**Kick-off: 25 t rail transfer cart**

Workshops that buy from us move dies, castings and fabrications between bays that no crane spans. They need a flat-deck electric cart on rails. We are a small steel fabricator with a machine shop, building to order for single customers, about 60 carts a year. Their own fitters will maintain them.

**Load.** 25 t, up to 4.0 x 2.0 m in plan, on stiff bearers at least 1 m long, laid along the cart. Its centre of mass may lie 200 mm off along the cart and 75 mm across. Each cart gets a centred static proof test at 1.25 times the payload.

**Track.** Two 38 kg/m rails, inner faces 1435 mm apart, tops flush with the floor, with a groove 50 wide and 30 deep inside each. Wheel load: 110 kN at most. A track is up to 60 m long.

**Supply.** The rails carry 36 V AC, one pole each, from a 6.8 kVA transformer. Neither pole may touch the frame. Traction is rated at 3 kW.

**Size.** At most 5.0 m long, 2.5 m wide and 7.5 t. Deck no higher than 700 mm above the rail. Apart from the wheels, nothing lower than 40 mm above it.

**Motion.** At least 18 m/min laden on level track, all shift. From full speed it stops within 0.5 m. One person walks beside it and drives by cable or radio. Any stop command or loss of supply must brake it, yet a truck must be able to push a dead cart clear.

**Surroundings.** Indoors, dusty, up to 40 °C.

**Cost.** €30,000 to build.

**Our shop.** The lathe takes 1000 mm between centres and swings 300. Anything as large as the frame is machined with portable tools.

The designer's answer:

## What one wheel must carry

I allow 6.5 t for the cart itself. Two cases come out almost equal:

- Proof test: (31.25 + 6.5) t x 9.81 / 4 = 93 kN.
- Off-centre service load: 25 t x 9.81 x 0.563 x 0.550 + 16 = 92 kN.

Wheels, axles and seats are designed for 95 kN. I take rolling resistance as 1.2%: 31.5 t x 9.81 x 0.012 = 3.7 kN.

## Choices that shape the cart

| Question | Loses | Wins |
|---|---|---|
| Carrying the deck | Plain plate as strong as the beams: 84 thick, 6.5 t by itself | 12 plate on beams and two girders |
| Keeping the poles apart | Insulated axle boxes: the axle still joins both wheels. Split axles: eight bearings | Each wheel insulated from its hub |
| Bearings | Inboard: a wheel must be pressed off to change one | Outboard boxes that slide off |
| Driven axles | Two: a second motor, reducer and brake to pay for | One |
| Motor | Mains three-phase: needs a step-up and an inverter aboard | 36 V DC behind a rectifier |

## A deck on beams, with wheels inside the girders

The deck is 4500 x 2200. Eight 200 square tubes with 16 walls cross between the girders at 514 pitch. A 1 m bearer always reaches two of them, but with its middle 86 from one beam, that beam takes 428 / 514 = 83% of the load: 204 kN x 1.26 m / 4 = 64 kN m, which on 608 cm³ is 106 MPa, or 132 at the proof load. Short 180 x 90 channels support the deck in the gaps.

Each girder is a box, 428 deep between the axles. The wheel runs between its webs, which step up to 218 deep over the axle boxes. With the proof load at mid-span, 153 kN x 3.2 m / 4 = 123 kN m on 3700 cm³ gives 33 MPa. The 25 plate is heavier than that needs.

The wheelbase is 3200. It leaves 590 between the deck's edge and the idler axle, and the control box with its heat sink fits there.

## Live wheels on a dead frame

Wheels are 400 on the tread. The reducer's case has a radius of 147, so it clears the rail by 200 - 147 = 53. A 350 wheel would leave 28 and fail. Flanges reach 20 below the rail top and measure 1420 over their outer faces, which leaves 15 of play.

An 8 thick laminate sleeve and two 8 thick washers part each wheel from its hub, and the six M16 bolts run in sleeves. The wheel presses the sleeve with 95 kN / (160 x 47.6) = 12 MPa.

A sprung 40 x 32 brush bears on the back of every wheel. The supply gives 6800 / 36 = 189 A and each brush is rated at 200 A, so one can carry a rail's current if the other wheel lifts.

## Setting four boxes true on a welded frame

A bent 25 plate wraps each axle box. Welding pulls it out of true, and no fixed machine takes the frame. So each seat gets two pads with 8 of spare stock, and a portable mill faces all eight in one setting. Shims of 0.8, 1 and 1.2 then level each box in 0.2 steps. A 20 dowel sets the axle square and takes the flanges' blows.

The bearings are 22220 spherical rollers. The left one is located and the right one floats 2.15 each way. With the cart hard against one rail, the load acts 100 inboard of the bearing: 95 kN x 0.100 m = 9.5 kN m, or 73 MPa in the 110 wheel seat and about 80 where its keyway cuts it. The axle turns under this load, so its fatigue strength at the press fit and the keyway has still to be worked out before release.

## One driven axle

| | Needed | Available |
|---|---|---|
| Steady torque at the axle | 3.7 kN x 0.2 m = 740 N m | 19.1 N m x 93.4 x 0.85 = 1520 N m |
| Peak torque | set at 3000 N m | reducer rated 3000 N m |
| Grip at 15 kN, load toward the idler | 15 / 139 = 0.11 | about 0.15 on dry steel |

The 93.4:1 reducer hangs on the axle. A rubber-bushed link holds its case, with 3000 / 0.535 = 5.6 kN at peak. That peak rests on a guessed efficiency of 0.85; without losses it would be 2 x 19.1 x 93.4 = 3570 N m, above the reducer's rating. So the chopper's 210 A limit must come down to about 175 A before release. At 1500 rpm the cart runs 1500 / 93.4 x π x 0.4 = 20.2 m/min.

The motor carries a 32 N m spring-applied brake. Referred to the motor, the cart has 31 500 x (0.2 / 93.4)² = 0.144 kg m² and the rotor about 0.10. The brake stops them in 157 x 0.244 / 32 = 1.2 s, or 0.20 m. A twist-lock handle at the rear holds the brake off for pushing.

Without buffers the cart would meet a track's end stop with bare steel, or with its stop button. So a cellular polyurethane buffer, 160 x 160, screws into the end plate at each end of each girder, 465 above the rail. At full speed cart and rotor bring 0.244 x 157² / 2 = 3.0 kJ, and a motor still driving at its peak adds 15 kN x 0.096 m = 1.4 kJ. The two buffers share this, 2.2 kJ each, and each is bought for 2.3 kJ at 96 of squeeze. The rotor's inertia is a guess, so it must be confirmed with the motor's maker, or a larger buffer chosen. Squeezed by 96, the buffers still stand 21 beyond the stop button.

## Materials and processes at 60 carts a year

| Pieces | Material | Process, and what it asks |
|---|---|---|
| Deck, webs, flanges, ribs | S235 | plasma cut; flat outlines |
| Axle box seats | S235 | cut and bent; 40 inside radius |
| Beams, pads, hangers, conduits | S235; brush conduits 304 | sawn from stock sections |
| Wheels | 42CrMo4 | sand cast, milled, hardened, ground; too large for the lathe |
| Hubs | cast steel | cast and turned; 270 flange fits the lathe |
| Axle boxes; caps | cast steel; cast iron | cast, machined on seats and faces |
| Axles | C45 | bar with milled, ground ends; too long for the lathe |
| Wheel insulation, brush holders, cleats | phenolic laminate | sawn, turned, routed or milled dry |
| Control box, lid, pendant holder | DC01, 2 thick | laser cut and folded |
| Shims | S235 | laser cut |

Reducer, brake motor, bearings, seals, buffers, switchgear, slides and controls are bought, so the customer's fitters can find spares.

## Cables that follow a drawer

The control box slides out 330 for service. Its cables roll in a loop behind it. The two 16 supply leads have a loop radius of (227.5 - 96) / 2 = 66, or 4.1 diameters. Cleats take the pull, and conduits carry the motor's and the pendant's cables under the cross beams. The front-to-rear brush links run in stainless tube, because each carries one AC pole alone and would heat magnetic steel.

The stops lie in one series chain, and opening it drops the main contactor and the brake. The radio's stay in it while the selector is set to the cable pendant, as a bridge there would make the transmitter's stop dead. Driving by cable therefore needs a live transmitter too. The rectifier's heat sink stands outside the box, and filtered air cools the rest.

## Assembly and service

The frame is welded face down, and its pads are faced and drilled before painting. Complete wheelsets drop in, guided by the dowels in their boxes, and are shimmed and bolted. Motor, torque link, brushes, buffers and the bench-wired drawer follow. Later, with a box's four bolts out and the cart jacked clear of its dowel, six screws free the cap and the box slides off the bearing. Brushes change with their holders in place.

## Check against the brief

- **25 t and proof load:** 132 MPa in the beams and 33 MPa in the girders at the proof load, where S235 this thick yields at 225 MPa or more; proof test to be done.
- **Load area:** met for size, 4500 x 2200. The 15 thick ribs outside the girders are to be tested under a short bearer at the load's edge. Loads need their long bearers, as the bare deck between beams is only 12 thick.
- **Wheel load:** missed on all but true tracks, where it is 93 kN. The frame is rigid, at an estimated 18 kN per mm of unevenness, so about 1 mm uses up the margin. Few floor tracks are that true, so the axle boxes must be sprung before release. Still to be worked out are the springs' rate and travel, their room under the seats, and guides that hold the axles square in place of the bolts and dowels. To be tested on each track.
- **Mass:** met: about 4.5 t of frame and 1.2 t of wheelsets, drive and drawer make 5.7 t, against 7.5 t. The lifting holes lie under the deck's edge, so slings need a spreader with C-hooks or corner protectors.
- **Length and width:** met, 4776 x 2200 over the buffers, against 5000 x 2500. The stop button stands 21 beyond the deck and is still the first thing to touch an obstacle that passes between the buffers.
- **Deck height and clearance:** met, 600 of at most 700, and 53 of at least 40.
- **Rails and groove:** met. The flange needs 40 of the groove's 50 width at worst, and 20 of its 30 depth.
- **Isolated 36 V supply:** met in layout; each wheel to be tested for one megohm.
- **3 kW, 18 m/min, all shift:** 20.2 m/min at about half the rated torque; to be tested laden at the far end of 60 m.
- **Stopping in 0.5 m:** 0.20 m plus the brake's delay; to be tested. There are no obstacle sensors, so the track needs end stops, placed to meet the buffers.
- **People and obstacles in its way:** missed. Before release, each end of the cart needs a safety scanner that stops travel toward that end. Still to be worked out are its place beside the drawer and the buffers, its field, and how it opens the stop chain yet lets the cart back away.
- **Cable or radio control, braking on lost supply:** met; when the rails go dead, the bypass contactor drops out and its contact opens the stop chain. Driving by cable needs a live transmitter too.
- **Braking on any stop command:** met. The panel's, the pendant's and the radio transmitter's stops all lie in the chain, whichever way the selector is set.
- **Pushing when dead:** the brake can be held off by hand; the push needed to turn the 93.4:1 drive backwards is to be tested.
- **Dust and 40 °C:** inlet and outlets are filtered. The heat sink is estimated at 40 + 220 W x 0.17 K/W = 77 °C, under its 95 °C cut-out; to be tested.
- **€30,000:** not costed. The single drive, plain S235 frame, and pads faced with a portable mill serve it; the four buffers, and the springs and two scanners still to come, count against it.

The model doesn't have these changes yet: it still has unsprung axle boxes and the 210 A limit, and it lacks the scanners.

design.py (build123d, millimetres) builds the pieces and their assembly, and ends with product, the parts list, where each made piece names the folder of its shop programs. Its other words: bodies: what moves as one, the first standing still; joins: how the copies of a body hold; joints: a tree, each at 0 in the pose drawn; holds_by: the pair that keeps a setting, or hand, or load; stops: copies that meet at the end of a range; couples: gears, screws, belts and cables; rolls: how it runs on the floor; cables: drawn only; order: each copy with the way it comes from, and how far; show: about six seconds of the product at work; along: threaded on before the wire is fixed; carries: the load of its use; yearly: how many are made in a year; spec: the ratings, loads, sizes and flows of such a product; drives: what moves each axis; tools: tool points with their payload; unit: two parts of one bought reducer or screw. Part 1 of 4:

FILE: design.py
"""Rail transfer cart: a welded deck on two insulated wheelsets, fed with 36 V through its rails."""
import math

from build123d import *


# x runs across the track and y along it, with the control end at -y. Rails and transformer belong to the site.
# The flange tips are the lowest points, so the rail top lies one flange height above z = 0.
WHEEL_D, FLANGE_D = 400, 440
RAIL_Z = (FLANGE_D - WHEEL_D) / 2
SIDES = ENDS = (-1, 1)
CORNERS = [(side, end) for end in ENDS for side in SIDES]  # front left, front right, rear left, rear right
X, Y, Z = Vector(1, 0, 0), Vector(0, 1, 0), Vector(0, 0, 1)
STANDING = (Align.CENTER, Align.CENTER, Align.MIN)
HANGING = (Align.CENTER, Align.CENTER, Align.MAX)
# Bore, outside and thickness of ISO 7093 large washers, ISO 7089 plain ones, and wedge-lock pairs
WASHER, PLAIN_WASHER = {5: (5.3, 15, 1.2), 6: (6.4, 18, 1.6), 8: (8.4, 24, 2)}, {5: (5.3, 10, 1), 6: (6.4, 12, 1.6)}
LOCK_WASHER = {6: (6.5, 10.8, 1.8), 8: (8.7, 13.5, 2.5), 12: (13, 19.5, 2.5), 16: (17, 25.4, 3.4), 20: (21.4, 39, 3.4)}
CLEAR = {3: 3.4, 4: 4.5, 5: 5.5, 6: 6.6, 8: 9, 10: 11, 12: 13.5, 16: 17.5, 20: 22}
PITCH = {3: 0.5, 4: 0.7, 5: 0.8, 6: 1, 8: 1.25, 10: 1.5, 12: 1.75, 16: 2, 20: 2.5}

# Deck, end plates and skirts
DECK_L, DECK_W, DECK_Z, DECK_T, DECK_CORNER = 4500, 2200, RAIL_Z + 600, 12, 3
UNDER = DECK_Z - DECK_T
PAYLOAD = 25000
END_Y, END_T = 2213, 15
END_LOW, END_HIGH, END_FOOT, CUTOUT_LOW, CUTOUT_HIGH = RAIL_Z + 302, RAIL_Z + 400, 915, 576, 430
SKIRT_X, SKIRT_T, SKIRT_H, SKIRT_L = 1070, 10, 120, 4490
PLATE_T, PLATE_H, PLATE_EDGE, RIVET_D, RIVET_HOLE = 1, 105, 7, 3, 3.1
DATA_L, DATA_YS, MAKER_L, MAKER_Y = 165, (-1670, -1850), 240, -2085

# Wheelsets; x places are measured from the middle of the track
WHEELBASE = 3200
AXLE_Y, AXLE_Z = WHEELBASE / 2, RAIL_Z + WHEEL_D / 2
GAUGE, GAUGE_PLAY = 1435, 15  # flanges to suit 38 kg/m rails at 1435 inner gauge
FLANGE_T, WHEEL_W = 25, 120
WHEEL_X = (GAUGE - GAUGE_PLAY) / 2 - FLANGE_T
ROOT_R, FLANK_ANGLE, FLANK_R, NOSE_Z, NOSE_BACK, TREAD_EDGE = 5, 20, 213, 10, 5, 3
RIM_R, RIM_DRAFT, RIM_FILLET = 160, 8, 6
WEB_Z, WEB_W, WEB_SPOT, WEB_HOLE, WEB_HOLE_R, WEB_HOLES = 27, 50, 4, 10.5, 147, 4
HUB_X, HUB_D, HUB_FLANGE_D, HUB_FLANGE_T, HUB_FILLET = 650, 160, 270, 24, 5
HUB_EDGE = 0.5  # the bore's outer edge is only broken, as the seal sleeve is clamped against the face round it
INSULATION, RING_T, WHEEL_BOLT, WHEEL_BOLTS, WHEEL_BOLT_R = 8, 20, 16, 6, 112
BOLT_SLEEVE_D, BOLT_SLEEVE_WALL, BOLT_SLEEVE_HOLE = 24, 3.5, 24.5
WHEEL_BORE = HUB_D + 2 * INSULATION
WEB_X = WHEEL_X + WEB_Z
HUB_FLANGE_X = WEB_X - INSULATION - HUB_FLANGE_T
RING_X = WEB_X + WEB_W + INSULATION
HUB_END = RING_X + RING_T
AXLE_D, SEAT_D, JOURNAL_D, LEAD_IN = 120, 110, 100, 3
SHOULDER_R, CONE_X, CONE_ANGLE, CONE_R = 3, 780, 30, 10  # the axles are too long for the lathe, so their ends are ball-milled and then ground
SHRINK, BEARING_FIT, SLIP, LAMINATE_FIT = 0.08, 0.03, 0.05, 0.1
SEAT_KEY, DRIVE_KEY, MOTOR_KEY = (28, 16, 110), (32, 18, 180), (10, 8, 63)  # DIN 6885 A: width, height, length
KEY_DEPTHS = {28: (10, 6.4), 32: (11, 7.4), 10: (5, 3.3)}  # DIN 6885: in the shaft, in the hub
HUB_KEY_X = (HUB_X + HUB_END) / 2
CENTRE_D, CENTRE_PILOT, CENTRE_DEPTH, CENTRE_POINT = 12, 5, 12, 1.5

# Axle boxes; seats to suit a 22220 spherical roller bearing and a 120 x 150 x 12 lip seal
BOX_X, BOX_W, BOX_R, BOX_BOSS, BOX_CORNER, BOX_FILLET = 844, 60, 130, 4, 45, 15
FOOT_L, FOOT_T, HEEL, HEEL_L, PAD_Y, PAD_R, PAD_DEPTH = 255, 35, 140, 85, 150, 12, 2
BOX_BOLT, BOX_BOLT_L, FOOT_BOLTS, HEEL_BOLTS, HEEL_TAP, HEEL_DRILL = 20, 75, (172, 225), (70, 115), 42, 50
TOOLING_HOLE, TOOLING_HOLES = 10.5, [(94, -94), (108, 118), (-122, -62)]
BEARING_D, BEARING_W, BEARING_FLOAT, END_PLAY = 180, 46, 2, 0.3
SEAL_D, SEAL_OD, SEAL_W = 120, 150, 12
PULLER_D, PULLER_W, PULLER_R = 112, 4, 0.8  # a step in the seal sleeve lets a puller grip the inner ring
COVER_D, CAP_H, CAP_T, CAP_BORE, CAP_EDGE = 240, 40, 15, 160, 4
COVER_T, COVER_LIP = 18, 4  # the seal's lip runs 7 from the end of the sleeve's ground land, and the right boxes float 2.15 each way
COVER_SCREW, COVER_SCREW_L, COVER_SCREWS, COVER_SCREW_R, COVER_START = 10, 110, 6, 106, 30  # through cap and box into the seal cover
SPIGOT_L = (BOX_W - BEARING_W - END_PLAY) / 2 - BEARING_FLOAT
NIPPLE_D, NIPPLE_R = 10, 66
SEAT_PAD_W, SEAT_PAD_T, SEAT_PAD_STOCK = 50, 12, 8  # pads on the seats are faced after welding; their stock takes the bend's angle and the welds' pull
FOOT_SPAN, HEEL_SPAN, HEEL_HOLE = (BOX_CORNER - BOX_R, FOOT_L), (45, HEEL), 25  # the heel's holes leave 2.5 each way for levelling
SHIMS = THICK_SHIM, SHIM_T, THIN_SHIM = 1.2, 1, 0.8  # two to four of these give 1.6 to 4.8 in steps of 0.2, so each box is levelled within 0.1
SHIM_HOLE = BOX_BOLT + 0.5  # close round the bolts, so that the leaves lie flush with each other
DOWEL_D, DOWEL_L, DOWEL_Y, DOWEL_SEAT, DOWEL_PLAY = 20, 60, 85, 25, 0.2  # a dowel in each box sets the axles square and takes the flanges' blows
SEAT_R = BOX_R + sum(SHIMS) + SEAT_PAD_T
BEARING_X = BOX_X - BEARING_W / 2
AXLE_END = BEARING_X + BEARING_W - 1
KEEPER_D, KEEPER_T, KEEPER_SCREW, KEEPER_SCREW_R, KEEPER_TAP, KEEPER_DRILL = 118, 15, 12, 32, 25, 32

# Side girders
GIRDER_T, INNER_WEB_X, OUTER_WEB_X, GIRDER_Z = 25, 630, 870, RAIL_Z + 160
BAY_X, BAY_W = INNER_WEB_X + GIRDER_T, OUTER_WEB_X - INNER_WEB_X - GIRDER_T
WEB_FACE, GIRDER_EDGE, GIRDER_LIP = OUTER_WEB_X + GIRDER_T, 940, 20
SEAT_X, SEAT_BEND = 812, 40
SEAT_TOP, STEP_Y = AXLE_Z + SEAT_R + GIRDER_T, AXLE_Y - SEAT_R - GIRDER_T
WHEEL_NOTCH, NOTCH_X, COPE, BAY_RIB_Z, VENT_D = 85, 670, 25, RAIL_Z + 440, 40
RIB_T, SEAT_RIB_YS, LIFT_Y, LIFT_KNEE, LIFT_HOLE, LIFT_AT, OUTRIGGER_H = 15, (1520, 1900), 1200, RAIL_Z + 300, 50, (960, RAIL_Z + 440), 150
STIFFENER_T, STIFFENER_Z = 12, RAIL_Z + 250

# Buffers: one at each end of each girder, for the track's end stops
BUFFER_D, BUFFER_L, BUFFER_STUD, BUFFER_STUD_L, BUFFER_X, BUFFER_Z = 160, 160, 16, 30, BAY_X + BAY_W / 2, RAIL_Z + 465

# Beams under the deck
BEAM_WALL, BEAM_CORNER, CROSS_H, CROSS_N = 16, 32, 200, 8
LONG_H, LONG_W, LONG_WALL, LONG_X, FIT_UP = 180, 90, 12, 245, 0.2
BAY_L = (2 * END_Y - CROSS_N * CROSS_H) / (CROSS_N + 1)
CROSS_YS = [(k - (CROSS_N - 1) / 2) * (BAY_L + CROSS_H) for k in range(CROSS_N)]
BAY_YS = [(k - CROSS_N / 2) * (BAY_L + CROSS_H) for k in range(CROSS_N + 1)]
CROSS_LOW, LONG_LOW = UNDER - CROSS_H, UNDER - LONG_H
CONDUIT_D, CONDUIT_WALL, BRUSH_CONDUIT_D, BRUSH_CONDUIT_X, BRUSH_CONDUIT_L = 28, 5.5, 32, 490, 3400
BRUSH_CONDUIT_Z = CROSS_LOW - BRUSH_CONDUIT_D / 2
CONDUIT_START, MOTOR_CONDUIT_XS, MOTOR_CONDUIT_L, PENDANT_CONDUIT_X, PENDANT_CONDUIT_L = -1880, (-365, -405, -445), 3200, -535, 680
CONDUIT_Z, END_BUSH_L, END_BUSH_T, END_BUSH_BARB = CROSS_LOW - CONDUIT_D / 2, 12, 4, 0.5
SLEEVE_D, SLEEVE_HOLE, SLEEVE_AT, SLEEVE_PROUD = CONDUIT_D, CONDUIT_D + 0.2, (-1112, CONDUIT_Z), 12
SLEEVE_L = WEB_FACE - INNER_WEB_X + 2 * SLEEVE_PROUD
PENDANT_D, SLEEVE_THREAD, SLEEVE_TAP, SLEEVE_DRILL, GLAND_PITCH = 10, 20, 15, 20, 1.5  # an EN 60423 M20x1.5 gland grips the pendant's cable where it leaves the cart

# Drive: three helical stages as module, pinion teeth, wheel teeth and the wheel's span along the axle, output first
STAGES = [(4, 17, 65, -70, 0), (2.5, 16, 67, 8, 48), (1.5, 18, 105, 54, 78)]
RATIOS = [wheel / pinion for _, pinion, wheel, *_ in STAGES]
SHAFT_AT = [sum(m * (pinion + wheel) / 2 for m, pinion, wheel, *_ in STAGES[:k]) for k in range(4)]
SHAFT_DS = (150, 40, 35, 60)
REDUCER_X, REDUCER_W, REDUCER_WALL, REDUCER_R, REDUCER_NOSE, HOLLOW_L = 407.5, 200, 12, 147, 110, 235
SPACER_D, SPACER_WALL, SPACER_L = 140, 9.5, HUB_X - REDUCER_X - HOLLOW_L / 2
COLLAR_D, COLLAR_W, COLLAR_X, COLLAR_SCREW, COLLAR_EAR = 165, 26, REDUCER_X - HOLLOW_L / 2, 10, 16
MOTOR_Z, MOTOR_D, MOTOR_L, MOTOR_RPM, MOTOR_W, EFFICIENCY = 180, 230, 450, 1500, 3000, 0.85
FF_SIDE, FF_T, FF_SPIGOT, FF_PCD, FF_BOLT, MOTOR_SHAFT, MOTOR_SHAFT_L = 250, 16, 230, 265, 12, 38, 80  # IEC 60072 flange FF265
TAIL_D, BRAKE_D, BRAKE_HUB_D, DISC_T, BRAKE_PLATE_T, COIL_T, FAN_T, FAN_GAP = 30, 170, 56, 10, 10, 42, 26, 32
TERMINAL_Z, TERMINAL_OUT, TERMINAL_UP, TERMINAL_GLANDS = 350, 220, 70, (135, 167, 199)
LEVER_Z, LEVER_L, LEVER_T, LEVER_SWING, SHEATH_Z = 490, 190, 8, 6, 545  # the brake's hand release
RELEASE_X, RELEASE_STROKE = -410, 20  # its handle hangs behind the rear end plate
ARM_AT, ARM_L, ARM_T, ARM_EYE, BUSH_D, BUSH_L, PIN_D, LUG_T, LUG_ROOT = 535, 130, 25, 42, 45, 40, 20, 15, (CROSS_LOW + 40, UNDER - 45)
FORKS = (BUSH_L, BUSH_L + 0.6)  # the reducer's machined clevis, and the welded lugs that their bolt draws shut

# Current collectors: a sprung brush on the back of each wheel
BRUSH_R, BRUSH_W, BRUSH_T, BRUSH_L, BRUSH_PLAY = 190, 40, 32, 64, 0.3  # IEC 60136 sizes; one brush alone carries a rail's current
HOLDER_X, HOLDER_L, HOLDER_W, HOLDER_T, HOLDER_WALL, HOLDER_LID, GUIDE_R = 555, 125, 92, 44, 12, 6, 4
HOLDER_BOLT, HOLDER_SCREW, HOLDER_SCREW_X, HOLDER_SPREAD, HOLDER_TAP, HOLDER_DRILL = 8, 5, 85, 33, 17, 21
BRUSH_LID_X, PIGTAIL_D, PIGTAIL_X, PIGTAIL_SLOT, PIGTAIL_R = 38, 9, 74, 16, 122
SPRING_D, SPRING_WIRE, SPRING_COILS, SPRING_FREE = 30, 1.8, 10, 146
STUD_WASHER_T, STUD_L = WASHER[HOLDER_BOLT][2], 50
SPRING_X = HOLDER_X + HOLDER_WALL
SPRING_L = WHEEL_X - BRUSH_L - SPRING_X
BRUSH_Z = HOLDER_T - (BRUSH_T + BRUSH_PLAY) / 2
STRIP_X, STRIP_W, STRIP_T, STRIP_LOW = 578, 25, 15, RAIL_Z + 155
STRIP_Y = AXLE_Y + BRUSH_R + BRUSH_Z
LUG_PALM, LUG_W, LUG_OFFSET, LUG_L, EYE_PALM, EYE_L = 4, 20, 22, 30, 3, 34

# Warning lamp and pendant holder
LAMP_X, LAMP_Y, LAMP_Z, LAMP_D, LAMP_BASE, LAMP_H, LAMP_STEM = 478, -2155, RAIL_Z + 434, 70, 35, 125, 16
LAMP_ANGLE, LAMP_ANGLE_T, LAMP_ANGLE_L = 90, 8, 80
TRAY_L, TRAY_H, TRAY_BACK, TRAY_Y, TRAY_Z, TRAY_BOLT, TRAY_BOLTS, TRAY_BOLT_Z = 350, 105, 145, -950, RAIL_Z + 205, 8, (-152, 152), 118
HANK_X, HANK_R, HANK_TURNS = -985, 38, 10  # 2.4 m of the pendant's cable lie coiled in its holder
TRAY_W = SKIRT_X + SKIRT_T - WEB_FACE

# Control box; places in it are measured from the middle of its lower front edge
SHEET_T, SHEET_R, SEAM = 2, 2, 0.2
CASE_W, CASE_H, CASE_Y, CASE_Z, LID_H, LID_GAP = 490, 200, -2240, RAIL_Z + 145, 21, 2
CASE_D = 450
TUB_H = CASE_H - LID_H - LID_GAP
RIM_H, RIM_T, RIM_TOP, RIM_BEVEL, RIM_ANGLE, RIM_SHORT, LID_SCREW, LID_SCREW_Z, LID_SCREW_YS = 35, 5, 195, 2, 30, 2, 4, 186, (130, 320)
LID_PLAY, GASKET_W, GASKET_T = 0.3, 10, 4
CONTROL_Z, CONTROL_PITCH, PANEL_HOLE, BARREL_D, BEZEL_D, BEZEL_H, LEGEND_T = 124, 88, 22.5, 22, 29, 9, 2  # IEC 60947-5-1 22 mm holes
CONTROL_XS = [(k - 1.5) * CONTROL_PITCH for k in range(4)]
LABEL, LABEL_UP, STOP_STROKE = (24, 9, 1), 23, 4
STEM_D, CONTACT_H, CONTROL_TERMINAL = 16, 38, 31
HANGER_X, HANGER_W, HANGER_T, HANGER_LOW, HANGER_YS = 268, 36, 5, RAIL_Z + 240, (-END_Y, -1950)
SLIDE_Z, SLIDE_H, SLIDE_T, SLIDE_L, SLIDE_BAR, SLIDE_WEB, DRAWER_OUT = RAIL_Z + 262, 53, 19, 450, 35, 5, 330
LOOP_SLACK = 30
SLIDE_Y, SLIDE_SCREW, BAR_SCREWS, RUNNER_SCREWS = 10, 5, (40, 215, 390), (110, 240, 400)
RUNNER_T, RUNNER_H = HANGER_X - CASE_W / 2 - SLIDE_T, 40
BASE_W, BASE_L, BASE_T, BASE_Y, BASE_Z, BASE_POSTS = 456, 384, 5, 212, 10, (434, 364)
POST_HOLES, BOARD_POST = {3: 4.2, 5: 7.1}, 12
BOX_FAN, SINK_FAN, FAN_DEPTH, FAN_SCREW = (80, 76, 71.5), (120, 116, 105), 25, 4  # side, bore and screw pattern of 80 and 120 mm fans
FAN_AT, OUTLETS, FILTER_SIDE, FILTER_T, FILTER_FRAME = (-160, 54), [(-70, 230), (70, 230)], 88, 12, 4
ANTENNA_AT, ANTENNA_D = (205, 45), 8
# Glands in the rear wall as x, thread, cable: motor +, motor -, brake and thermostat, pendant, lamp
GLAND_Z, GLANDS = 128, [(-205, 20, 12), (-167, 20, 12), (-129, 20, 9), (-91, 20, PENDANT_D), (-55, 16, 6)]
# Both poles of the supply share one gland, so that no steel lies between them. It sits low, to give their rolling loop a radius of four diameters
FEED_D, FEED_X, FEED_Z, FEED_THREAD, FEED_PITCH, SINK_GLAND_AT = 16, 188, 96, 50, 19, (-55, 60)
FEED_OVER, FEED_DIP_YS = 124, (385, 417)  # in the box both pass over the breaker and dip to the gland behind it
FEED_XS = (FEED_X - FEED_PITCH / 2, FEED_X + FEED_PITCH / 2)
GLAND_PLACES = {20: [(x, GLAND_Z) for x, _, _ in GLANDS[:-1]], 16: [(GLANDS[-1][0], GLAND_Z), SINK_GLAND_AT], FEED_THREAD: [(FEED_X, FEED_Z)]}
CLEATED = [*((x, d) for x, _, d in GLANDS), *((x, FEED_D) for x in FEED_XS)]
CLEAT_Z, CLEAT_BAR, CLEAT_W, CLEAT_T, CLEAT_L, CLEAT_SCREW, CLEAT_SCREWS, CLEAT_GRIP = CROSS_LOW - 8, 8, 30, 22, 480, 6, (-228, -25, 228), 0.5
CLEAT_Y = HANGER_YS[1] + HANGER_W / 2
# A second cleat, under the left long beam, grips the motor's and the pendant's cables on their way to the conduits
CROSS_CLEAT_AT, CROSS_CLEAT_L, CROSS_CLEAT_SCREWS, CROSS_CLEAT_PITCH, CROSS_CLEAT_TAP, CROSS_CLEAT_DRILL = (-300, -2080), 120, (-50, 50), 20, 12, 16
CROSS_CLEAT_Z = LONG_LOW - CLEAT_W
CROSS_CLEATED = [((1.5 - k) * CROSS_CLEAT_PITCH, d) for k, (_, _, d) in enumerate(GLANDS[:-1])]
# P-clips on a bar across the long beams hold the left feed and the lamp's lead clear of the lid
CLIP_Y, CLIP_BAR_L, CLIP_BAR_W, CLIP_BAR_T, CLIP_W, CLIP_T, CLIP_SCREW, FEED_CLIP_XS, LAMP_CLIP_XS = -2022, 550, 50, 6, 15, 2, 6, (-225, 50), (20, 225)
CLIP_Z, LAMP_LEAD_D = LONG_LOW - CLIP_BAR_T, GLANDS[-1][2]
# Switchgear on the mounting plate as x, y and the offset of its two screws
GEAR = {"Breaker": (FEED_X, 290, (0, 90)), "Fuse": (-28, 185, (0, 56)), "Main contactor": (-35, 330, (0, 47)), "Reversing contactor": (-140, 328, (64, 0)),
        "Chopper": (-138, 185, (80, 0)), "Converter": (-165, 68, (45, 0)), "Radio receiver": (178, 105, (0, 63)), "Precharge resistor": (-115, 386, (40, 0)),
        "Inrush timer": (122, 135, (0, 47)), "Bypass contactor": (122, 250, (0, 47)), "Inrush resistor": (122, 356, (0, 40))}
GEAR_Z, GEAR_FOOT, GEAR_SCREW = BASE_Z + BASE_T, 4, 5
CAN_D, CAN_H, CAN_YS, CAN_SCREWS, POLE_X, POLE_H, POLE_SCREW = 77, 105, (165, 250, 335), (33, 33), 16, 116, 6  # three capacitors in line with the bridge
# The heat sink stands outside the rear wall, and the bridge sits on its base in a window
SINK_AT, SINK_L, SINK_H, SINK_BASE, SINK_FINS, SINK_PITCH, SINK_FIN, SINK_TIP = (55, 85), 150, 67, 10, 16, 10.5, 4, 2
WINDOW, SINK_SCREWS, THERMOSTAT_AT = (108, 124), (12 * SINK_PITCH, 126), (-4 * SINK_PITCH, 0)
RECTIFIER_SCREWS, RECTIFIER_H, RECTIFIER_POLES = (0, 48), 38, 25
BUS_W, BUS_T, BUS_R, BUS_END = 20, 4, 4, 12
# Each bar has a terminal of its own for the motor's lead, a clinched nut: plus between two cans, minus ahead of them
PLUS_TERMINAL, MINUS_TERMINAL, BUS_LUG_W, BUS_LUG_PALM, BUS_LUG_D, BUS_LUG_L, LINK_D = (CAN_YS[0] + CAN_YS[1]) / 2, 128, 15, 3, 14, 40, 12
BUS_Y, BUS_Z = CASE_D - RECTIFIER_H, GEAR_Z + POLE_H
BUS_DROP = BUS_Z - SINK_AT[1] - RECTIFIER_POLES
BOARD_L, BOARD_W, BOARD_T, BOARD_AT, BOARD_SCREWS, BOARD_HOLE = 196, 88, 1.6, (0, 68), (186, 78), 3.2
# The board's flanged headers as x, y and poles: no two have the same count, so each plug seats in one only
HEADERS = {"supply": (-76, -36, 2), "panel": (-41, -36, 8), "cooling": (2, -36, 6), "radio": (52, -36, 10),
           "motor": (-73.5, 36, 4), "contactors": (-35, 36, 9), "pendant": (18, 36, 11), "chopper": (65.5, 36, 7), "lamp": (91, 18, 3), "inrush": (91, -15, 5)}
END_HEADERS = ("lamp", "inrush")  # these stand along the short edge
HEADER_H, HEADER_PITCH, FUSE_AT, FUSE_PEG = 9, 3.81, (-76, -21), 2.7
CONTROL_VOLTS = 25.5  # the converter's setting, which makes up for the stop chain's drop on the way to the brake

# Standard fasteners: across flats, head height, nut height
HEXAGON = {4: (7, 2.8, 3.2), 8: (13, 5.3, 6.8), 10: (16, 6.4, 8.4), 12: (18, 7.5, 10.8), 16: (24, 10, 14.8), 20: (30, 12.5, 18)}
CAP_HEAD = {3: (5.5, 2.5), 4: (7, 3), 5: (8.5, 4), 6: (10, 5), 10: (16, 8)}
BUTTON_HEAD = {4: (7.6, 2.2, 2.5), 5: (9.5, 2.75, 3)}
CLINCH = {4: (5.4, 7.9, 2), 6: (8.7, 11, 4)}  # shank, body and height
GLAND_NUT = {16: (20, 5), 20: (24, 6), 50: (58, 8)}


def outline(points, plane=Plane.XY, rounds=()):
    """A closed outline as a sketch; rounds lists corners by their number, each with its radius."""
    with BuildSketch(plane) as sketch:
        Polygon(*points, align=None)
        for k, radius in rounds:
            fillet(sketch.vertices().sort_by_distance((*points[k], 0))[0], radius)
    return sketch.sketch


def section(points, rounds=()):
    """Half the section of a round piece, as radius and height."""
    return outline(points, Plane.XZ, rounds)


def ring_section(bore, outside, length, edge=0, start=0):
    """The section of a plain ring, with its four edges chamfered."""
    with BuildSketch(Plane.XZ) as sketch:
        with Locations((bore / 2, start)):
            Rectangle((outside - bore) / 2, length, align=Align.MIN)
        if edge:
            chamfer(sketch.vertices(), edge)
    return sketch.sketch


def mirrored(points):
    return points + [(-x, y) for x, y in reversed(points)]


def circle_of(radius, count, start=0):
    return [(radius * math.cos(a), radius * math.sin(a)) for a in (math.radians(start + 360 * k / count) for k in range(count))]


def corners_of(length, width):
    return [(i * length / 2, j * width / 2) for j in (-1, 1) for i in (-1, 1)]


def pair(offset):
    return [(-offset[0], -offset[1]), offset]


def plate_rivets(length):
    return corners_of(length - 2 * PLATE_EDGE, PLATE_H - 2 * PLATE_EDGE)


def keyway(key, bore):
    """The keyway of a hub, toward +x."""
    return outline([(0, -key[0] / 2), (bore / 2 + KEY_DEPTHS[key[0]][1], -key[0] / 2), (bore / 2 + KEY_DEPTHS[key[0]][1], key[0] / 2), (0, key[0] / 2)])


def key_seat(key, shaft, z):
    """The floor of a shaft's keyway, facing +x."""
    with BuildSketch(key_plane(key, shaft, z)) as sketch:
        SlotOverall(key[2], key[0])
    return sketch.sketch


def key_plane(key, shaft, z):
    return Plane((shaft / 2 - KEY_DEPTHS[key[0]][0], 0, z), Z, X)


def channel(plane, width, left, right):
    """The section of sheet folded to a U, with the heights of its two walls."""
    bend, half = SHEET_R + SHEET_T, width / 2
    return outline([(-half, left), (-half, 0), (half, 0), (half, right), (half - SHEET_T, right), (half - SHEET_T, SHEET_T),
                    (SHEET_T - half, SHEET_T), (SHEET_T - half, left)], plane, [(1, bend), (2, bend), (5, SHEET_R), (6, SHEET_R)])


RIVETS = [(y + u, v) for y, length in [*((y, DATA_L) for y in DATA_YS), (MAKER_Y, MAKER_L)] for u, v in plate_rivets(length)]
COVER_HOLES = circle_of(COVER_SCREW_R, COVER_SCREWS, COVER_START)
WHEEL_HOLES = circle_of(WHEEL_BOLT_R, WHEEL_BOLTS, 180 / WHEEL_BOLTS)
KEEPER_HOLES = circle_of(KEEPER_SCREW_R, 3)
FF_HOLES = circle_of(FF_PCD / 2, 4, 45)
CANS = [(SINK_AT[0], y) for y in CAN_YS]
GEAR_HOLES = [(x + u, y + v) for x, y, offset in [*((*can, CAN_SCREWS) for can in CANS), *GEAR.values()] for u, v in pair(offset)]
BASE_HOLES = [(x, BASE_Y + y) for x, y in corners_of(*BASE_POSTS)]
BOARD_HOLES = [(BOARD_AT[0] + x, BOARD_AT[1] + y) for x, y in corners_of(*BOARD_SCREWS)]
FAN_HOLES, SINK_FAN_HOLES = (corners_of(fan[2], fan[2]) for fan in (BOX_FAN, SINK_FAN))
SINK_HOLES = corners_of(*SINK_SCREWS)


# ---------------------------------------------------------------- welded frame

def make_deck():
    with BuildPart() as deck:
        with BuildSketch():
            RectangleRounded(DECK_L, DECK_W, DECK_CORNER)
        extrude(amount=DECK_T)
    return deck.part


def make_end_plate():
    half = [(CUTOUT_HIGH, END_HIGH), (CUTOUT_LOW, END_LOW), (END_FOOT, END_LOW), (SKIRT_X, UNDER - SKIRT_H), (SKIRT_X, UNDER)]
    with BuildPart() as plate:
        extrude(outline(mirrored([(x, z - UNDER) for x, z in half])), END_T)
        with Locations(*[(side * BUFFER_X, BUFFER_Z - UNDER) for side in SIDES]):
            Hole(BUFFER_STUD / 2)  # tapped for the buffers
    return plate.part


def make_skirt():
    with BuildPart() as skirt:
        Box(SKIRT_L, SKIRT_H, SKIRT_T, align=STANDING)
    return skirt.part


def make_left_skirt():
    with BuildPart() as skirt:
        add(make_skirt())
        with Locations(*RIVETS):
            Hole(RIVET_HOLE / 2)
    return skirt.part


def make_outer_web():
    """Deep between the wheels and stepped over the seats; the origin lies at its upper edge."""
    half = [(STEP_Y, GIRDER_Z + GIRDER_T), (STEP_Y, SEAT_TOP), (END_Y, SEAT_TOP), (END_Y, UNDER)]
    with BuildPart() as web:
        extrude(outline(mirrored([(y, z - UNDER) for y, z in half]), rounds=[(k, SEAT_BEND + GIRDER_T) for k in (1, 6)]), GIRDER_T)
    return web.part


def make_left_web():
    with BuildPart() as web:
        add(make_outer_web())
        with Locations((SLEEVE_AT[0], SLEEVE_AT[1] - UNDER)):
            Hole(SLEEVE_HOLE / 2)
        with Locations(*[(TRAY_Y + y, TRAY_Z + TRAY_BOLT_Z - UNDER) for y in TRAY_BOLTS]):
            Hole(TRAY_BOLT / 2)
    return web.part


def make_inner_web():
    with BuildPart() as web:
        add(make_outer_web())
        with Locations((SLEEVE_AT[0], SLEEVE_AT[1] - UNDER)):
            Hole(SLEEVE_HOLE / 2)
        with Locations(*[(y, -CROSS_H / 2) for y in CROSS_YS]):
            Hole(VENT_D / 2)  # vents the cross beams
    return web.part


def make_top_flange():
    with BuildPart() as flange:
        Box(2 * END_Y, BAY_W, GIRDER_T, align=STANDING)
    return flange.part


def make_bottom_flange():
    """Notched at each end for the wheel; y is measured outward from the inner web."""
    half = [(STEP_Y, INNER_WEB_X - GIRDER_LIP), (STEP_Y, NOTCH_X), (STEP_Y - WHEEL_NOTCH, NOTCH_X), (STEP_Y - WHEEL_NOTCH, SEAT_X), (STEP_Y, SEAT_X), (STEP_Y, GIRDER_EDGE)]
    with BuildPart() as flange:
        extrude(outline(mirrored([(y, x - INNER_WEB_X) for y, x in half]), rounds=[(k, COPE) for k in (2, 3, 8, 9)]), GIRDER_T)
    return flange.part


def make_diaphragm():
    with BuildPart() as plate:
        with BuildSketch() as sketch:
            Rectangle(BAY_W, UNDER - GIRDER_Z - 2 * GIRDER_T, align=(Align.MIN, Align.MAX))
            chamfer(sketch.vertices(), COPE)
        extrude(amount=RIB_T)
    return plate.part


def make_bay_rib():
    """Bridges the wheel and stands on the seat, over the axle box."""
    top, leg = UNDER - GIRDER_T, SEAT_X + 6 - BAY_X
    with BuildPart() as rib:
        extrude(outline([(COPE, 0), (0, -COPE), (0, BAY_RIB_Z - top), (leg, BAY_RIB_Z - top), (leg, SEAT_TOP - top), (BAY_W - COPE / 2, SEAT_TOP - top),
                         (BAY_W, SEAT_TOP - top + COPE / 2), (BAY_W, -COPE), (BAY_W - COPE, 0)], rounds=[(3, COPE)]), RIB_T)
    return rib.part


def make_seat():
    """The bent plate that wraps an axle box. The origin is the box's centre; +x points to the cart's end, +y outward."""
    reach, back = END_Y - AXLE_Y, -SEAT_R - GIRDER_T
    side = Plane((0, GIRDER_EDGE - BOX_X, 0), X, -Y)
    with BuildPart() as seat:
        extrude(outline([(reach, SEAT_R), (reach, -back), (back, -back), (back, -HEEL), (-SEAT_R, -HEEL), (-SEAT_R, SEAT_R)], side,
                        [(2, SEAT_BEND + GIRDER_T), (5, SEAT_BEND)]), GIRDER_EDGE - SEAT_X)
        # All four are drilled through their pads in one jig, after welding
        with Locations(*[(x, 0, -back) for x in FOOT_BOLTS]):
            Hole(BOX_BOLT / 2, GIRDER_T + 1)
        with Locations((DOWEL_Y, 0, -back)):
            Hole((DOWEL_D + DOWEL_PLAY) / 2, GIRDER_T + 1)
        with Locations(*[Plane((back, 0, -z), Y, -X) for z in HEEL_BOLTS]):
            Hole(HEEL_HOLE / 2, GIRDER_T + 1)
    return seat.part


def make_mirrored_seat():
    with BuildPart() as seat:
        add(make_seat())
        mirror(about=Plane.XZ, mode=Mode.REPLACE)
    return seat.part


def make_seat_pad(span, holes):
    """Welded to a seat at z = 0; x is measured from the axle. A portable mill on the levelled drill jig faces all eight in one setting of the frame."""
    with BuildPart() as pad:
        with Locations((span[0], 0)):
            Box(span[1] - span[0], SEAT_PAD_W, SEAT_PAD_T, align=(Align.MIN, Align.CENTER, Align.MIN))
        for x, d in holes:
            with Locations((x, 0)):
                Hole(d / 2)
    return pad.part


def make_foot_pad():
    return make_seat_pad(FOOT_SPAN, [(DOWEL_Y, DOWEL_D + DOWEL_PLAY), *((x, CLEAR[BOX_BOLT]) for x in FOOT_BOLTS)])


def make_heel_pad():
    return make_seat_pad(HEEL_SPAN, [(x, HEEL_HOLE) for x in HEEL_BOLTS])


def make_shim(start, end, thickness, bolts, dowels=()):
    """Lies on one seating face of an axle box; x is measured from the axle. A slot toward +y, the wheel, lets it slide in past a dowel, and the bolts then keep it from working out."""
    width = BOX_W - 2 * BOX_BOSS
    with BuildPart() as shim:
        with BuildSketch():
            with Locations(((start + end) / 2, 0)):
                RectangleRounded(end - start, width, 3)
            with Locations(*[(x, 0) for x in bolts]):
                Circle(SHIM_HOLE / 2, mode=Mode.SUBTRACT)
            for x in dowels:
                with Locations((x, width / 2)):
                    SlotCenterToCenter(width, SHIM_HOLE, rotation=90, mode=Mode.SUBTRACT)
        extrude(amount=thickness)
    return shim.part


def make_foot_shim(thickness=SHIM_T):
    return make_shim(*FOOT_SPAN, thickness, FOOT_BOLTS, [DOWEL_Y])


def make_heel_shim(thickness=SHIM_T):
    return make_shim(*HEEL_SPAN, thickness, HEEL_BOLTS)


def make_cross_beam():
    with BuildPart() as beam:
        with BuildSketch():
            RectangleRounded(CROSS_H, CROSS_H, BEAM_CORNER)
            RectangleRounded(CROSS_H - 2 * BEAM_WALL, CROSS_H - 2 * BEAM_WALL, BEAM_CORNER - BEAM_WALL, mode=Mode.SUBTRACT)
        extrude(amount=INNER_WEB_X, both=True)
    return beam.part


def make_long_beam():
    """An open channel, which is welded and painted from both sides; its back lies at y = 0."""
    with BuildPart() as beam:
        with BuildSketch():
            Rectangle(LONG_H, LONG_W, align=(Align.CENTER, Align.MIN))
            with Locations((0, LONG_WALL)):
                Rectangle(LONG_H - 2 * LONG_WALL, LONG_W, align=(Align.CENTER, Align.MIN), mode=Mode.SUBTRACT)
        extrude(amount=BAY_L / 2 - FIT_UP, both=True)
    return beam.part


def rib_outline(*lower):
    """A rib from the outer web to the skirt, with the corners of its lower edge; the origin is its upper inner corner."""
    points = [(WEB_FACE + COPE / 2, UNDER), (SKIRT_X, UNDER), (SKIRT_X, UNDER - SKIRT_H), *lower, (WEB_FACE, UNDER - COPE / 2)]
    return outline([(x - WEB_FACE, z - UNDER) for x, z in points])


def make_seat_rib():
    with BuildPart() as rib:
        extrude(rib_outline((GIRDER_EDGE, SEAT_TOP), (WEB_FACE + COPE / 2, SEAT_TOP), (WEB_FACE, SEAT_TOP + COPE / 2)), RIB_T)
    return rib.part


def make_lifting_rib():
    low = GIRDER_Z + GIRDER_T
    with BuildPart() as rib:
        extrude(rib_outline((GIRDER_EDGE, LIFT_KNEE), (GIRDER_EDGE, low), (WEB_FACE + COPE / 2, low), (WEB_FACE, low + COPE / 2)), GIRDER_T)
        with Locations((LIFT_AT[0] - WEB_FACE, LIFT_AT[1] - UNDER)):
            Hole(LIFT_HOLE / 2)
    return rib.part


def make_outrigger():
    with BuildPart() as rib:
        extrude(rib_outline((WEB_FACE, UNDER - OUTRIGGER_H)), RIB_T)
    return rib.part


def make_stiffener():
    with BuildPart() as bar:
        Box(STEP_Y - LIFT_Y - GIRDER_T / 2, GIRDER_EDGE - WEB_FACE, STIFFENER_T, align=STANDING)
    return bar.part


def angle_section(leg, wall):
    return outline([(0, 0), (leg, 0), (leg, wall), (wall, wall), (wall, leg), (0, leg)])


def make_hanger():
    with BuildPart() as hanger:
        extrude(angle_section(HANGER_W, HANGER_T), LONG_LOW - HANGER_LOW)
    return hanger.part


def make_runner():
    """Tacked against a gauge of the drawer's width over its slides."""
    with BuildPart() as runner:
        Box(SLIDE_L, RUNNER_H, RUNNER_T, align=(Align.MIN, Align.CENTER, Align.MIN))
        with Locations(*[(x, 0) for x in RUNNER_SCREWS]):
            Hole(CLEAR[SLIDE_SCREW] / 2)
    return runner.part


def make_cleat_bar():
    with BuildPart() as bar:
        Box(2 * HANGER_X, CLEAT_W, CLEAT_BAR, align=STANDING)
        with Locations(*[(x, 0) for x in CLEAT_SCREWS]):
            Hole(CLEAT_SCREW / 2)
    return bar.part


def make_cross_cleat_bar():
    with BuildPart() as bar:
        Box(CROSS_CLEAT_L, CLEAT_W, CLEAT_W, align=STANDING)
        with Locations(*[Plane((x, 0, 0), X, -Z) for x in CROSS_CLEAT_SCREWS]):
            Hole(CLEAT_SCREW / 2, CROSS_CLEAT_TAP)
            Hole((CLEAT_SCREW - PITCH[CLEAT_SCREW]) / 2, CROSS_CLEAT_DRILL)
    return bar.part


def make_clip_bar():
    with BuildPart() as bar:
        Box(CLIP_BAR_L, CLIP_BAR_W, CLIP_BAR_T, align=STANDING)
        with Locations(*[(x, 0) for x in FEED_CLIP_XS + LAMP_CLIP_XS]):
            Hole(CLIP_SCREW / 2)
    return bar.part


def make_brush_hanger():
    """The origin lies at the height of the axle."""
    with BuildPart() as strip:
        with Locations((STRIP_LOW - AXLE_Z, 0)):
            Box(CROSS_LOW - STRIP_LOW, STRIP_W, STRIP_T, align=(Align.MIN, Align.CENTER, Align.MIN))
        with Locations(*pair((HOLDER_SPREAD, 0))):
            Hole(CLEAR[HOLDER_BOLT] / 2)
    return strip.part


def make_lamp_bracket():
    with BuildPart() as bracket:
        extrude(angle_section(LAMP_ANGLE, LAMP_ANGLE_T), LAMP_ANGLE_L / 2, both=True)
        with Locations(Plane((LAMP_Y + END_Y, 0, 0), X, Y)):
            Hole(CLEAR[LAMP_STEM] / 2)
    return bracket.part


def make_torque_lug():
    """Reaches forward from a cross beam; the origin is its pin."""
    root = CROSS_YS[1] + CROSS_H / 2 + AXLE_Y - ARM_AT
    low, high = (z - AXLE_Z - ARM_L for z in LUG_ROOT)
    with BuildPart() as lug:
        extrude(outline([(root, low), (root + COPE, low), (-ARM_EYE, -ARM_EYE), (ARM_EYE, -ARM_EYE), (ARM_EYE, ARM_EYE), (root + COPE, high), (root, high)],
                        rounds=[(k, ARM_EYE) for k in (2, 3, 4)]), LUG_T)
        Hole(PIN_D / 2 + 0.25)
    return lug.part


def make_tube(outside, wall, length):
    with BuildPart() as tube:
        revolve(ring_section(outside - 2 * wall, outside, length), Axis.Z)
    return tube.part


def make_brush_conduit():
    """Of non-magnetic steel, as it carries one pole of the AC supply alone."""
    return make_tube(BRUSH_CONDUIT_D, CONDUIT_WALL, BRUSH_CONDUIT_L)


def make_motor_conduit():
    return make_tube(CONDUIT_D, CONDUIT_WALL, MOTOR_CONDUIT_L)


def make_pendant_conduit():
    return make_tube(CONDUIT_D, CONDUIT_WALL, PENDANT_CONDUIT_L)

def make_cable_sleeve():
    """Its outer end is tapped for the pendant's gland."""
    with BuildPart() as sleeve:
        add(make_tube(SLEEVE_D, CONDUIT_WALL, SLEEVE_L))
        with Locations((0, 0, SLEEVE_L)):
            Hole(SLEEVE_THREAD / 2, SLEEVE_TAP)
            Hole((SLEEVE_THREAD - GLAND_PITCH) / 2, SLEEVE_DRILL)
    return sleeve.part


def make_end_bush(outside):
    """Keeps a cable off a conduit's cut edge; two barbs grip the raw bore."""
    r = outside / 2 - CONDUIT_WALL
    barbs = [(r + out, -END_BUSH_L * k / 3) for k in (2, 1) for out in (END_BUSH_BARB, 0)]
    with BuildPart() as bush:
        revolve(section([(r - 1.2, -END_BUSH_L), (r - 0.4, -END_BUSH_L), *barbs, (r, 0), (outside / 2 - 1, 0), (outside / 2 - 1, END_BUSH_T), (r - 1.2, END_BUSH_T)],
                        [(8, 1), (9, END_BUSH_T - 1)]), Axis.Z)
    return bush.part


def make_name_plate(length):
    with BuildPart() as plate:
        with BuildSketch():
            RectangleRounded(length, PLATE_H, PLATE_EDGE / 2)
            with Locations(*plate_rivets(length)):
                Circle(RIVET_HOLE / 2, mode=Mode.SUBTRACT)
        extrude(amount=PLATE_T)
    return plate.part


def make_data_plate():
    return make_name_plate(DATA_L)


def make_maker_plate():
    return make_name_plate(MAKER_L)


def make_tray(length, width, height, back=None, sides=None):
    """Sheet folded up on four sides. The walls at -y and +y run the full length and cover the corners."""
    bend, back, sides = SHEET_R + SHEET_T, back or height, sides or height
    with BuildPart() as tray:
        extrude(channel(Plane.YZ, width, height, back), length / 2 - bend, both=True)
        extrude(channel(Plane.XZ, length, sides, sides), width / 2 - bend, both=True)
        for way, top in ((-1, height), (1, back)):
            with Locations((0, way * (width - SHEET_T) / 2, bend + 1)):
                Box(length, SHEET_T, top - bend - 1, align=STANDING)
            with Locations((way * (length - SHEET_T) / 2, 0, bend + 1)):
                Box(SHEET_T, width - 2 * (SHEET_T + SEAM), sides - bend - 1, align=STANDING)
    return tray.part


def make_pendant_holder():
    with BuildPart() as holder:
        add(make_tray(TRAY_L, TRAY_W, TRAY_H, TRAY_BACK))
        with Locations(*[Plane((x, TRAY_W / 2, TRAY_BOLT_Z), X, Y) for x in TRAY_BOLTS]):
            Hole(CLEAR[TRAY_BOLT] / 2, 2 * SHEET_T)
    return holder.part


# ---------------------------------------------------------------- wheelsets

def wheel_outline():
    """Radius and height from the flange's back, round the flange and along the tread."""
    tread = WHEEL_D / 2
    flank_end = FLANGE_T - (FLANK_R - tread) * math.tan(math.radians(FLANK_ANGLE))
    return [(FLANGE_D / 2 - NOSE_BACK, 0), (FLANGE_D / 2, NOSE_Z), (FLANK_R, flank_end), (tread, FLANGE_T), (tread, WHEEL_W - TREAD_EDGE), (tread - TREAD_EDGE, WHEEL_W)]


def make_wheel():
    """The tread and the brush's track on its back stay unpainted, as they carry the current."""
    # Too large for the lathe, so its tread is milled and then ground
    low, high, lean = WEB_Z - WEB_SPOT, WEB_Z + WEB_W + WEB_SPOT, math.tan(math.radians(RIM_DRAFT))
    bore, spot = WHEEL_BORE / 2, HUB_FLANGE_D / 2 + 1
    with BuildPart() as wheel:
        revolve(section([*wheel_outline(), (RIM_R + (WHEEL_W - high) * lean, WHEEL_W), (RIM_R, high), (spot, high), (spot, WEB_Z + WEB_W),
                         (bore + 1, WEB_Z + WEB_W), (bore, WEB_Z + WEB_W - 1), (bore, WEB_Z + 1), (bore + 1, WEB_Z), (spot, WEB_Z), (spot, low), (RIM_R, low), (RIM_R + low * lean, 0)],
                        [(3, ROOT_R), (7, RIM_FILLET), (16, RIM_FILLET)]), Axis.Z)
        with Locations(*WHEEL_HOLES):
            Hole(BOLT_SLEEVE_HOLE / 2)
        with PolarLocations(WEB_HOLE_R, WEB_HOLES):
            Hole(WEB_HOLE / 2)
    return wheel.part


def hub_outline():
    length, flange, r = HUB_END - HUB_X, HUB_FLANGE_X - HUB_X, HUB_D / 2
    return [(r - LEAD_IN, 0), (r, LEAD_IN), (r, flange), (HUB_FLANGE_D / 2 - 1, flange), (HUB_FLANGE_D / 2, flange + 1),
            (HUB_FLANGE_D / 2, flange + HUB_FLANGE_T - 1), (HUB_FLANGE_D / 2 - 1, flange + HUB_FLANGE_T), (r, flange + HUB_FLANGE_T), (r, length - LEAD_IN), (r - LEAD_IN, length)]


def make_hub():
    length, bore = HUB_END - HUB_X, SEAT_D / 2
    with BuildPart() as hub:
        revolve(section([*hub_outline(), (bore + HUB_EDGE, length), (bore, length - HUB_EDGE), (bore, LEAD_IN), (bore + LEAD_IN, 0)], [(2, HUB_FILLET)]), Axis.Z)
        extrude(keyway(SEAT_KEY, SEAT_D), length, mode=Mode.SUBTRACT)
        with Locations(*WHEEL_HOLES):
            Hole(CLEAR[WHEEL_BOLT] / 2)
    return hub.part


def make_insulating_sleeve():
    with BuildPart() as sleeve:
        revolve(ring_section(HUB_D - LAMINATE_FIT, WHEEL_BORE + LAMINATE_FIT, WEB_W - 0.4, 1), Axis.Z)
    return sleeve.part


def make_wheel_ring(thickness, hole):
    with BuildPart() as ring:
        with BuildSketch():
            Circle(HUB_FLANGE_D / 2)
            Circle(HUB_D / 2 + 1, mode=Mode.SUBTRACT)
            with Locations(*WHEEL_HOLES):
                Circle(hole / 2, mode=Mode.SUBTRACT)
        extrude(amount=thickness)
    return ring.part


def make_insulating_washer():
    return make_wheel_ring(INSULATION, BOLT_SLEEVE_HOLE)


def make_clamp_ring():
    return make_wheel_ring(RING_T, WHEEL_BOLT)


def make_bolt_sleeve():
    return make_tube(BOLT_SLEEVE_D, BOLT_SLEEVE_WALL, WEB_W + 2 * INSULATION - 0.5)


def axle_outline():
    """One end, from the body outward, as radius and distance from the middle of the track. The cone leads the hub onto its seat."""
    seat, journal = (SEAT_D + SHRINK) / 2, (JOURNAL_D + BEARING_FIT) / 2
    foot = CONE_X + (seat - journal) / math.tan(math.radians(CONE_ANGLE))
    return [(AXLE_D / 2, HUB_X), (seat, HUB_X), (seat, CONE_X), (journal, foot), (journal, AXLE_END - LEAD_IN), (journal - LEAD_IN, AXLE_END)]


def axle_section():
    """The half toward +z."""
    return section([(AXLE_D / 2, 0), *axle_outline(), (0, AXLE_END), (0, 0)], [(2, SHOULDER_R), (4, CONE_R)])


def make_axle():
    with BuildPart() as axle:
        revolve(axle_section(), Axis.Z)
        extrude(key_seat(SEAT_KEY, SEAT_D, HUB_KEY_X), SEAT_KEY[1], mode=Mode.SUBTRACT)
        with Locations((0, 0, AXLE_END)):
            CounterSinkHole(CENTRE_PILOT / 2, CENTRE_D / 2, CENTRE_DEPTH, 90)
            with Locations((0, 0, -CENTRE_DEPTH)):
                Cone(0, CENTRE_PILOT / 2, CENTRE_POINT, align=HANGING, mode=Mode.SUBTRACT)
            with Locations(*KEEPER_HOLES):
                Hole(KEEPER_SCREW / 2, KEEPER_TAP)
                Hole((KEEPER_SCREW - PITCH[KEEPER_SCREW]) / 2, KEEPER_DRILL)
        mirror(about=Plane.XY)
    return axle.part


def make_drive_axle():
    with BuildPart() as axle:
        add(make_axle())
        revolve(ring_section(AXLE_D - SLIP, AXLE_D + 1, HUB_X - COLLAR_X, start=COLLAR_X), Axis.Z, mode=Mode.SUBTRACT)
        extrude(key_seat(DRIVE_KEY, AXLE_D, REDUCER_X), DRIVE_KEY[1], mode=Mode.SUBTRACT)
    return axle.part


COLLAR_SEAT = Plane(((AXLE_D + COLLAR_D) / 4, COLLAR_EAR, COLLAR_W / 2), X, Y)  # of its screw, across the slit


def make_reducer_collar():
    with BuildPart() as collar:
        revolve(ring_section(AXLE_D, COLLAR_D, COLLAR_W, 1), Axis.Z)
        Box(COLLAR_D, 2, COLLAR_W, align=(Align.MIN, Align.CENTER, Align.MIN), mode=Mode.SUBTRACT)
        with Locations(COLLAR_SEAT):
            Hole(COLLAR_SCREW / 2)
            Hole(CLEAR[COLLAR_SCREW] / 2, COLLAR_EAR)
            Cylinder(CAP_HEAD[COLLAR_SCREW][0] / 2 + 0.5, COLLAR_D, align=STANDING, mode=Mode.SUBTRACT)
    return collar.part


def make_reducer_spacer():
    with BuildPart() as spacer:
        revolve(ring_section(SPACER_D - 2 * SPACER_WALL, SPACER_D, SPACER_L - END_PLAY, 0.5), Axis.Z)
    return spacer.part


def seal_sleeve_outline():
    length, r = BEARING_X - HUB_END, SEAL_D / 2
    return [(r - 1, 0), (r, 1), (r, length - PULLER_W - 1), (r - 1, length - PULLER_W), (PULLER_D / 2, length - PULLER_W), (PULLER_D / 2, length)]


def make_seal_sleeve():
    length, bore = BEARING_X - HUB_END, JOURNAL_D / 2 + SLIP
    with BuildPart() as sleeve:
        revolve(section([(bore + 1, 0), *seal_sleeve_outline(), (bore + 1, length), (bore, length - 1), (bore, 1)], [(5, PULLER_R)]), Axis.Z)
    return sleeve.part


def make_keeper():
    with BuildPart() as keeper:
        Cylinder(KEEPER_D / 2, KEEPER_T, align=STANDING)
        with Locations(*KEEPER_HOLES):
            Hole(CLEAR[KEEPER_SCREW] / 2)
    return keeper.part


def axle_box_outline(stock=0):
    """+x is up and +y points to the cart's end. stock stands on the two seating faces."""
    top, back = BOX_R + stock, -BOX_R - stock
    with BuildSketch() as sketch:
        Circle(BOX_R - 0.5)
        Polygon((top, FOOT_L), (BOX_R - FOOT_T, FOOT_L), (BOX_R - FOOT_T, 0), (-BOX_R + FOOT_T, 0), (-BOX_R + FOOT_T, HEEL_L - BOX_R), (-HEEL, HEEL_L - BOX_R), (-HEEL, back),
                (BOX_R - BOX_CORNER - stock, back), (top, BOX_CORNER - BOX_R + stock), align=None)
        for near, radius in (((BOX_R - FOOT_T, BOX_R - FOOT_T), 2 * BOX_FILLET), ((-BOX_R, HEEL_L - BOX_R), BOX_FILLET / 2), ((-HEEL, HEEL_L - BOX_R), BOX_FILLET / 2)):
            fillet(sketch.vertices().sort_by_distance((*near, 0))[0], radius)
    return sketch.sketch


def boss_section(stock=0, draft=0):
    """The raised faces under the two covers."""
    web, r = BOX_W / 2 - BOX_BOSS, COVER_D / 2
    half = [(0, BOX_W / 2 + stock), (r - draft, BOX_W / 2 + stock), (r + draft, web), (r + BOX_BOSS, web)]
    return section(half + [(x, -z) for x, z in reversed(half)], [(k, BOX_BOSS - 1) for k in (2, 5)])


def make_axle_box():
    with BuildPart() as box:
        extrude(axle_box_outline(), BOX_W / 2 - BOX_BOSS, both=True)
        revolve(boss_section(), Axis.Z)
        Hole(BEARING_D / 2)
        chamfer(box.edges().filter_by(GeomType.CIRCLE).filter_by(lambda e: abs(e.radius - BEARING_D / 2) < 0.01), 1)
        with Locations(*COVER_HOLES):
            Hole(CLEAR[COVER_SCREW] / 2)
        with Locations(Plane((BOX_R, DOWEL_Y, 0), Y, X)):
            Hole(DOWEL_D / 2, DOWEL_SEAT)
        with Locations(*TOOLING_HOLES):
            Hole(TOOLING_HOLE / 2)
        with BuildSketch():  # the milled pad under the bolt heads
            with Locations((BOX_R - FOOT_T + PAD_DEPTH - PAD_R, FOOT_L)):
                SlotCenterToCenter(2 * (FOOT_L - PAD_Y), 2 * PAD_R, rotation=90)
        extrude(amount=BOX_W, both=True, mode=Mode.SUBTRACT)
        with Locations(*[Plane((BOX_R, y, 0), Y, X) for y in FOOT_BOLTS]):
            Hole(CLEAR[BOX_BOLT] / 2, FOOT_T + 1)
        with Locations(*[Plane((-x, -BOX_R, 0), X, -Y) for x in HEEL_BOLTS]):
            Hole(BOX_BOLT / 2, HEEL_TAP)
            Hole((BOX_BOLT - PITCH[BOX_BOLT]) / 2, HEEL_DRILL)
    return box.part


def spigot_outline():
    """The pilot that centres a cover in the bearing's seat."""
    r = (BEARING_D - 2 * SLIP) / 2
    return [(r - 1, -SPIGOT_L), (r, 1 - SPIGOT_L), (r, 0), (COVER_D / 2 - 0.5, 0), (COVER_D / 2, 0.5)]


def make_seal_cover():
    seat, lip = SEAL_OD / 2, SEAL_D / 2 + 1.5
    with BuildPart() as cover:
        revolve(section([*spigot_outline(), (COVER_D / 2, COVER_T - 1), (COVER_D / 2 - 1, COVER_T), (lip, COVER_T), (lip, COVER_T - COVER_LIP),
                         (seat, COVER_T - COVER_LIP), (seat, 1 - SPIGOT_L), (seat + 1, -SPIGOT_L)]), Axis.Z)
        with Locations(*COVER_HOLES):
            Hole(COVER_SCREW / 2)
    return cover.part


def make_cap():
    with BuildPart() as cap:
        revolve(section([*spigot_outline(), (COVER_D / 2, CAP_H - CAP_EDGE), (COVER_D / 2 - CAP_EDGE, CAP_H), (0, CAP_H), (0, CAP_H - CAP_T),
                         (CAP_BORE / 2 - 2, CAP_H - CAP_T), (CAP_BORE / 2, -SPIGOT_L)], [(9, RIM_FILLET)]), Axis.Z)
        with Locations(*COVER_HOLES):
            Hole(CLEAR[COVER_SCREW] / 2)
        with Locations((-NIPPLE_R, 0)):
            Hole(NIPPLE_D / 2)
    return cap.part


def make_locating_ring():
    return make_tube(BEARING_D - 0.5, 8, BEARING_FLOAT)


RACE_R = 82.8  # the sphere of the 22220's outer race


def make_bearing_outer():
    with BuildPart() as ring:
        revolve(ring_section(SEAL_OD, BEARING_D, BEARING_W, 1.5), Axis.Z)
        with Locations((0, 0, BEARING_W / 2)):
            Sphere(RACE_R, mode=Mode.SUBTRACT)
    return ring.part


def make_bearing_inner():
    with BuildPart() as ring:
        with BuildSketch(Plane.XZ):
            with Locations((60, BEARING_W / 4), (60, 3 * BEARING_W / 4)):
                Rectangle(30, 17, align=(Align.MIN, Align.CENTER))
            with Locations((0, BEARING_W / 2)):
                Circle(RACE_R - 0.05, mode=Mode.INTERSECT)
        revolve(axis=Axis.Z)
        revolve(ring_section(JOURNAL_D, 122, BEARING_W, 1.5), Axis.Z)
    return ring.part


def make_lip_seal():
    """At its free size: the rubber rim and the lip both press."""
    r, o = SEAL_D / 2 - 0.4, SEAL_OD / 2 + 0.2
    with BuildPart() as seal:
        revolve(section([(o, 0), (o, SEAL_W), (o - 3, SEAL_W), (o - 3, 3), (r + 4, 3), (r + 4, SEAL_W - 2), (r + 1, SEAL_W - 2), (r, SEAL_W - 3), (r, SEAL_W - 4), (r + 1.5, 0)]), Axis.Z)
    return seal.part


def make_grease_nipple():
    with BuildPart() as nipple:
        revolve(section([(0, -8), (NIPPLE_D / 2, -8), (NIPPLE_D / 2, 0), (2.4, 4), (2.4, 8), (3.25, 9.5), (2.2, 12), (0, 12)]), Axis.Z)
        extrude(hexagon(12), 4)
    return nipple.part


def make_key(key):
    with BuildPart() as part:
        with BuildSketch():
            SlotOverall(key[2], key[0])
        extrude(amount=key[1])
    return part.part


# ---------------------------------------------------------------- drive; the origin is the reducer's middle on the axle, +x points forward and +y up

def reducer_outline(grown):
    big, small = REDUCER_R + grown, REDUCER_NOSE + grown
    lean = math.asin((big - small) / SHAFT_AT[3])
    u, v = math.sin(lean), math.cos(lean)
    with BuildSketch() as sketch:
        Circle(big)
        with Locations((SHAFT_AT[3], 0)):
            Circle(small)
        Polygon((big * u, -big * v), (SHAFT_AT[3] + small * u, -small * v), (SHAFT_AT[3] + small * u, small * v), (big * u, big * v), align=None)
    return sketch.sketch


def motor_flange(z):
    with BuildSketch(Plane.XY.offset(z)) as sketch:
        RectangleRounded(FF_SIDE, FF_SIDE, 30)
    return sketch.sketch
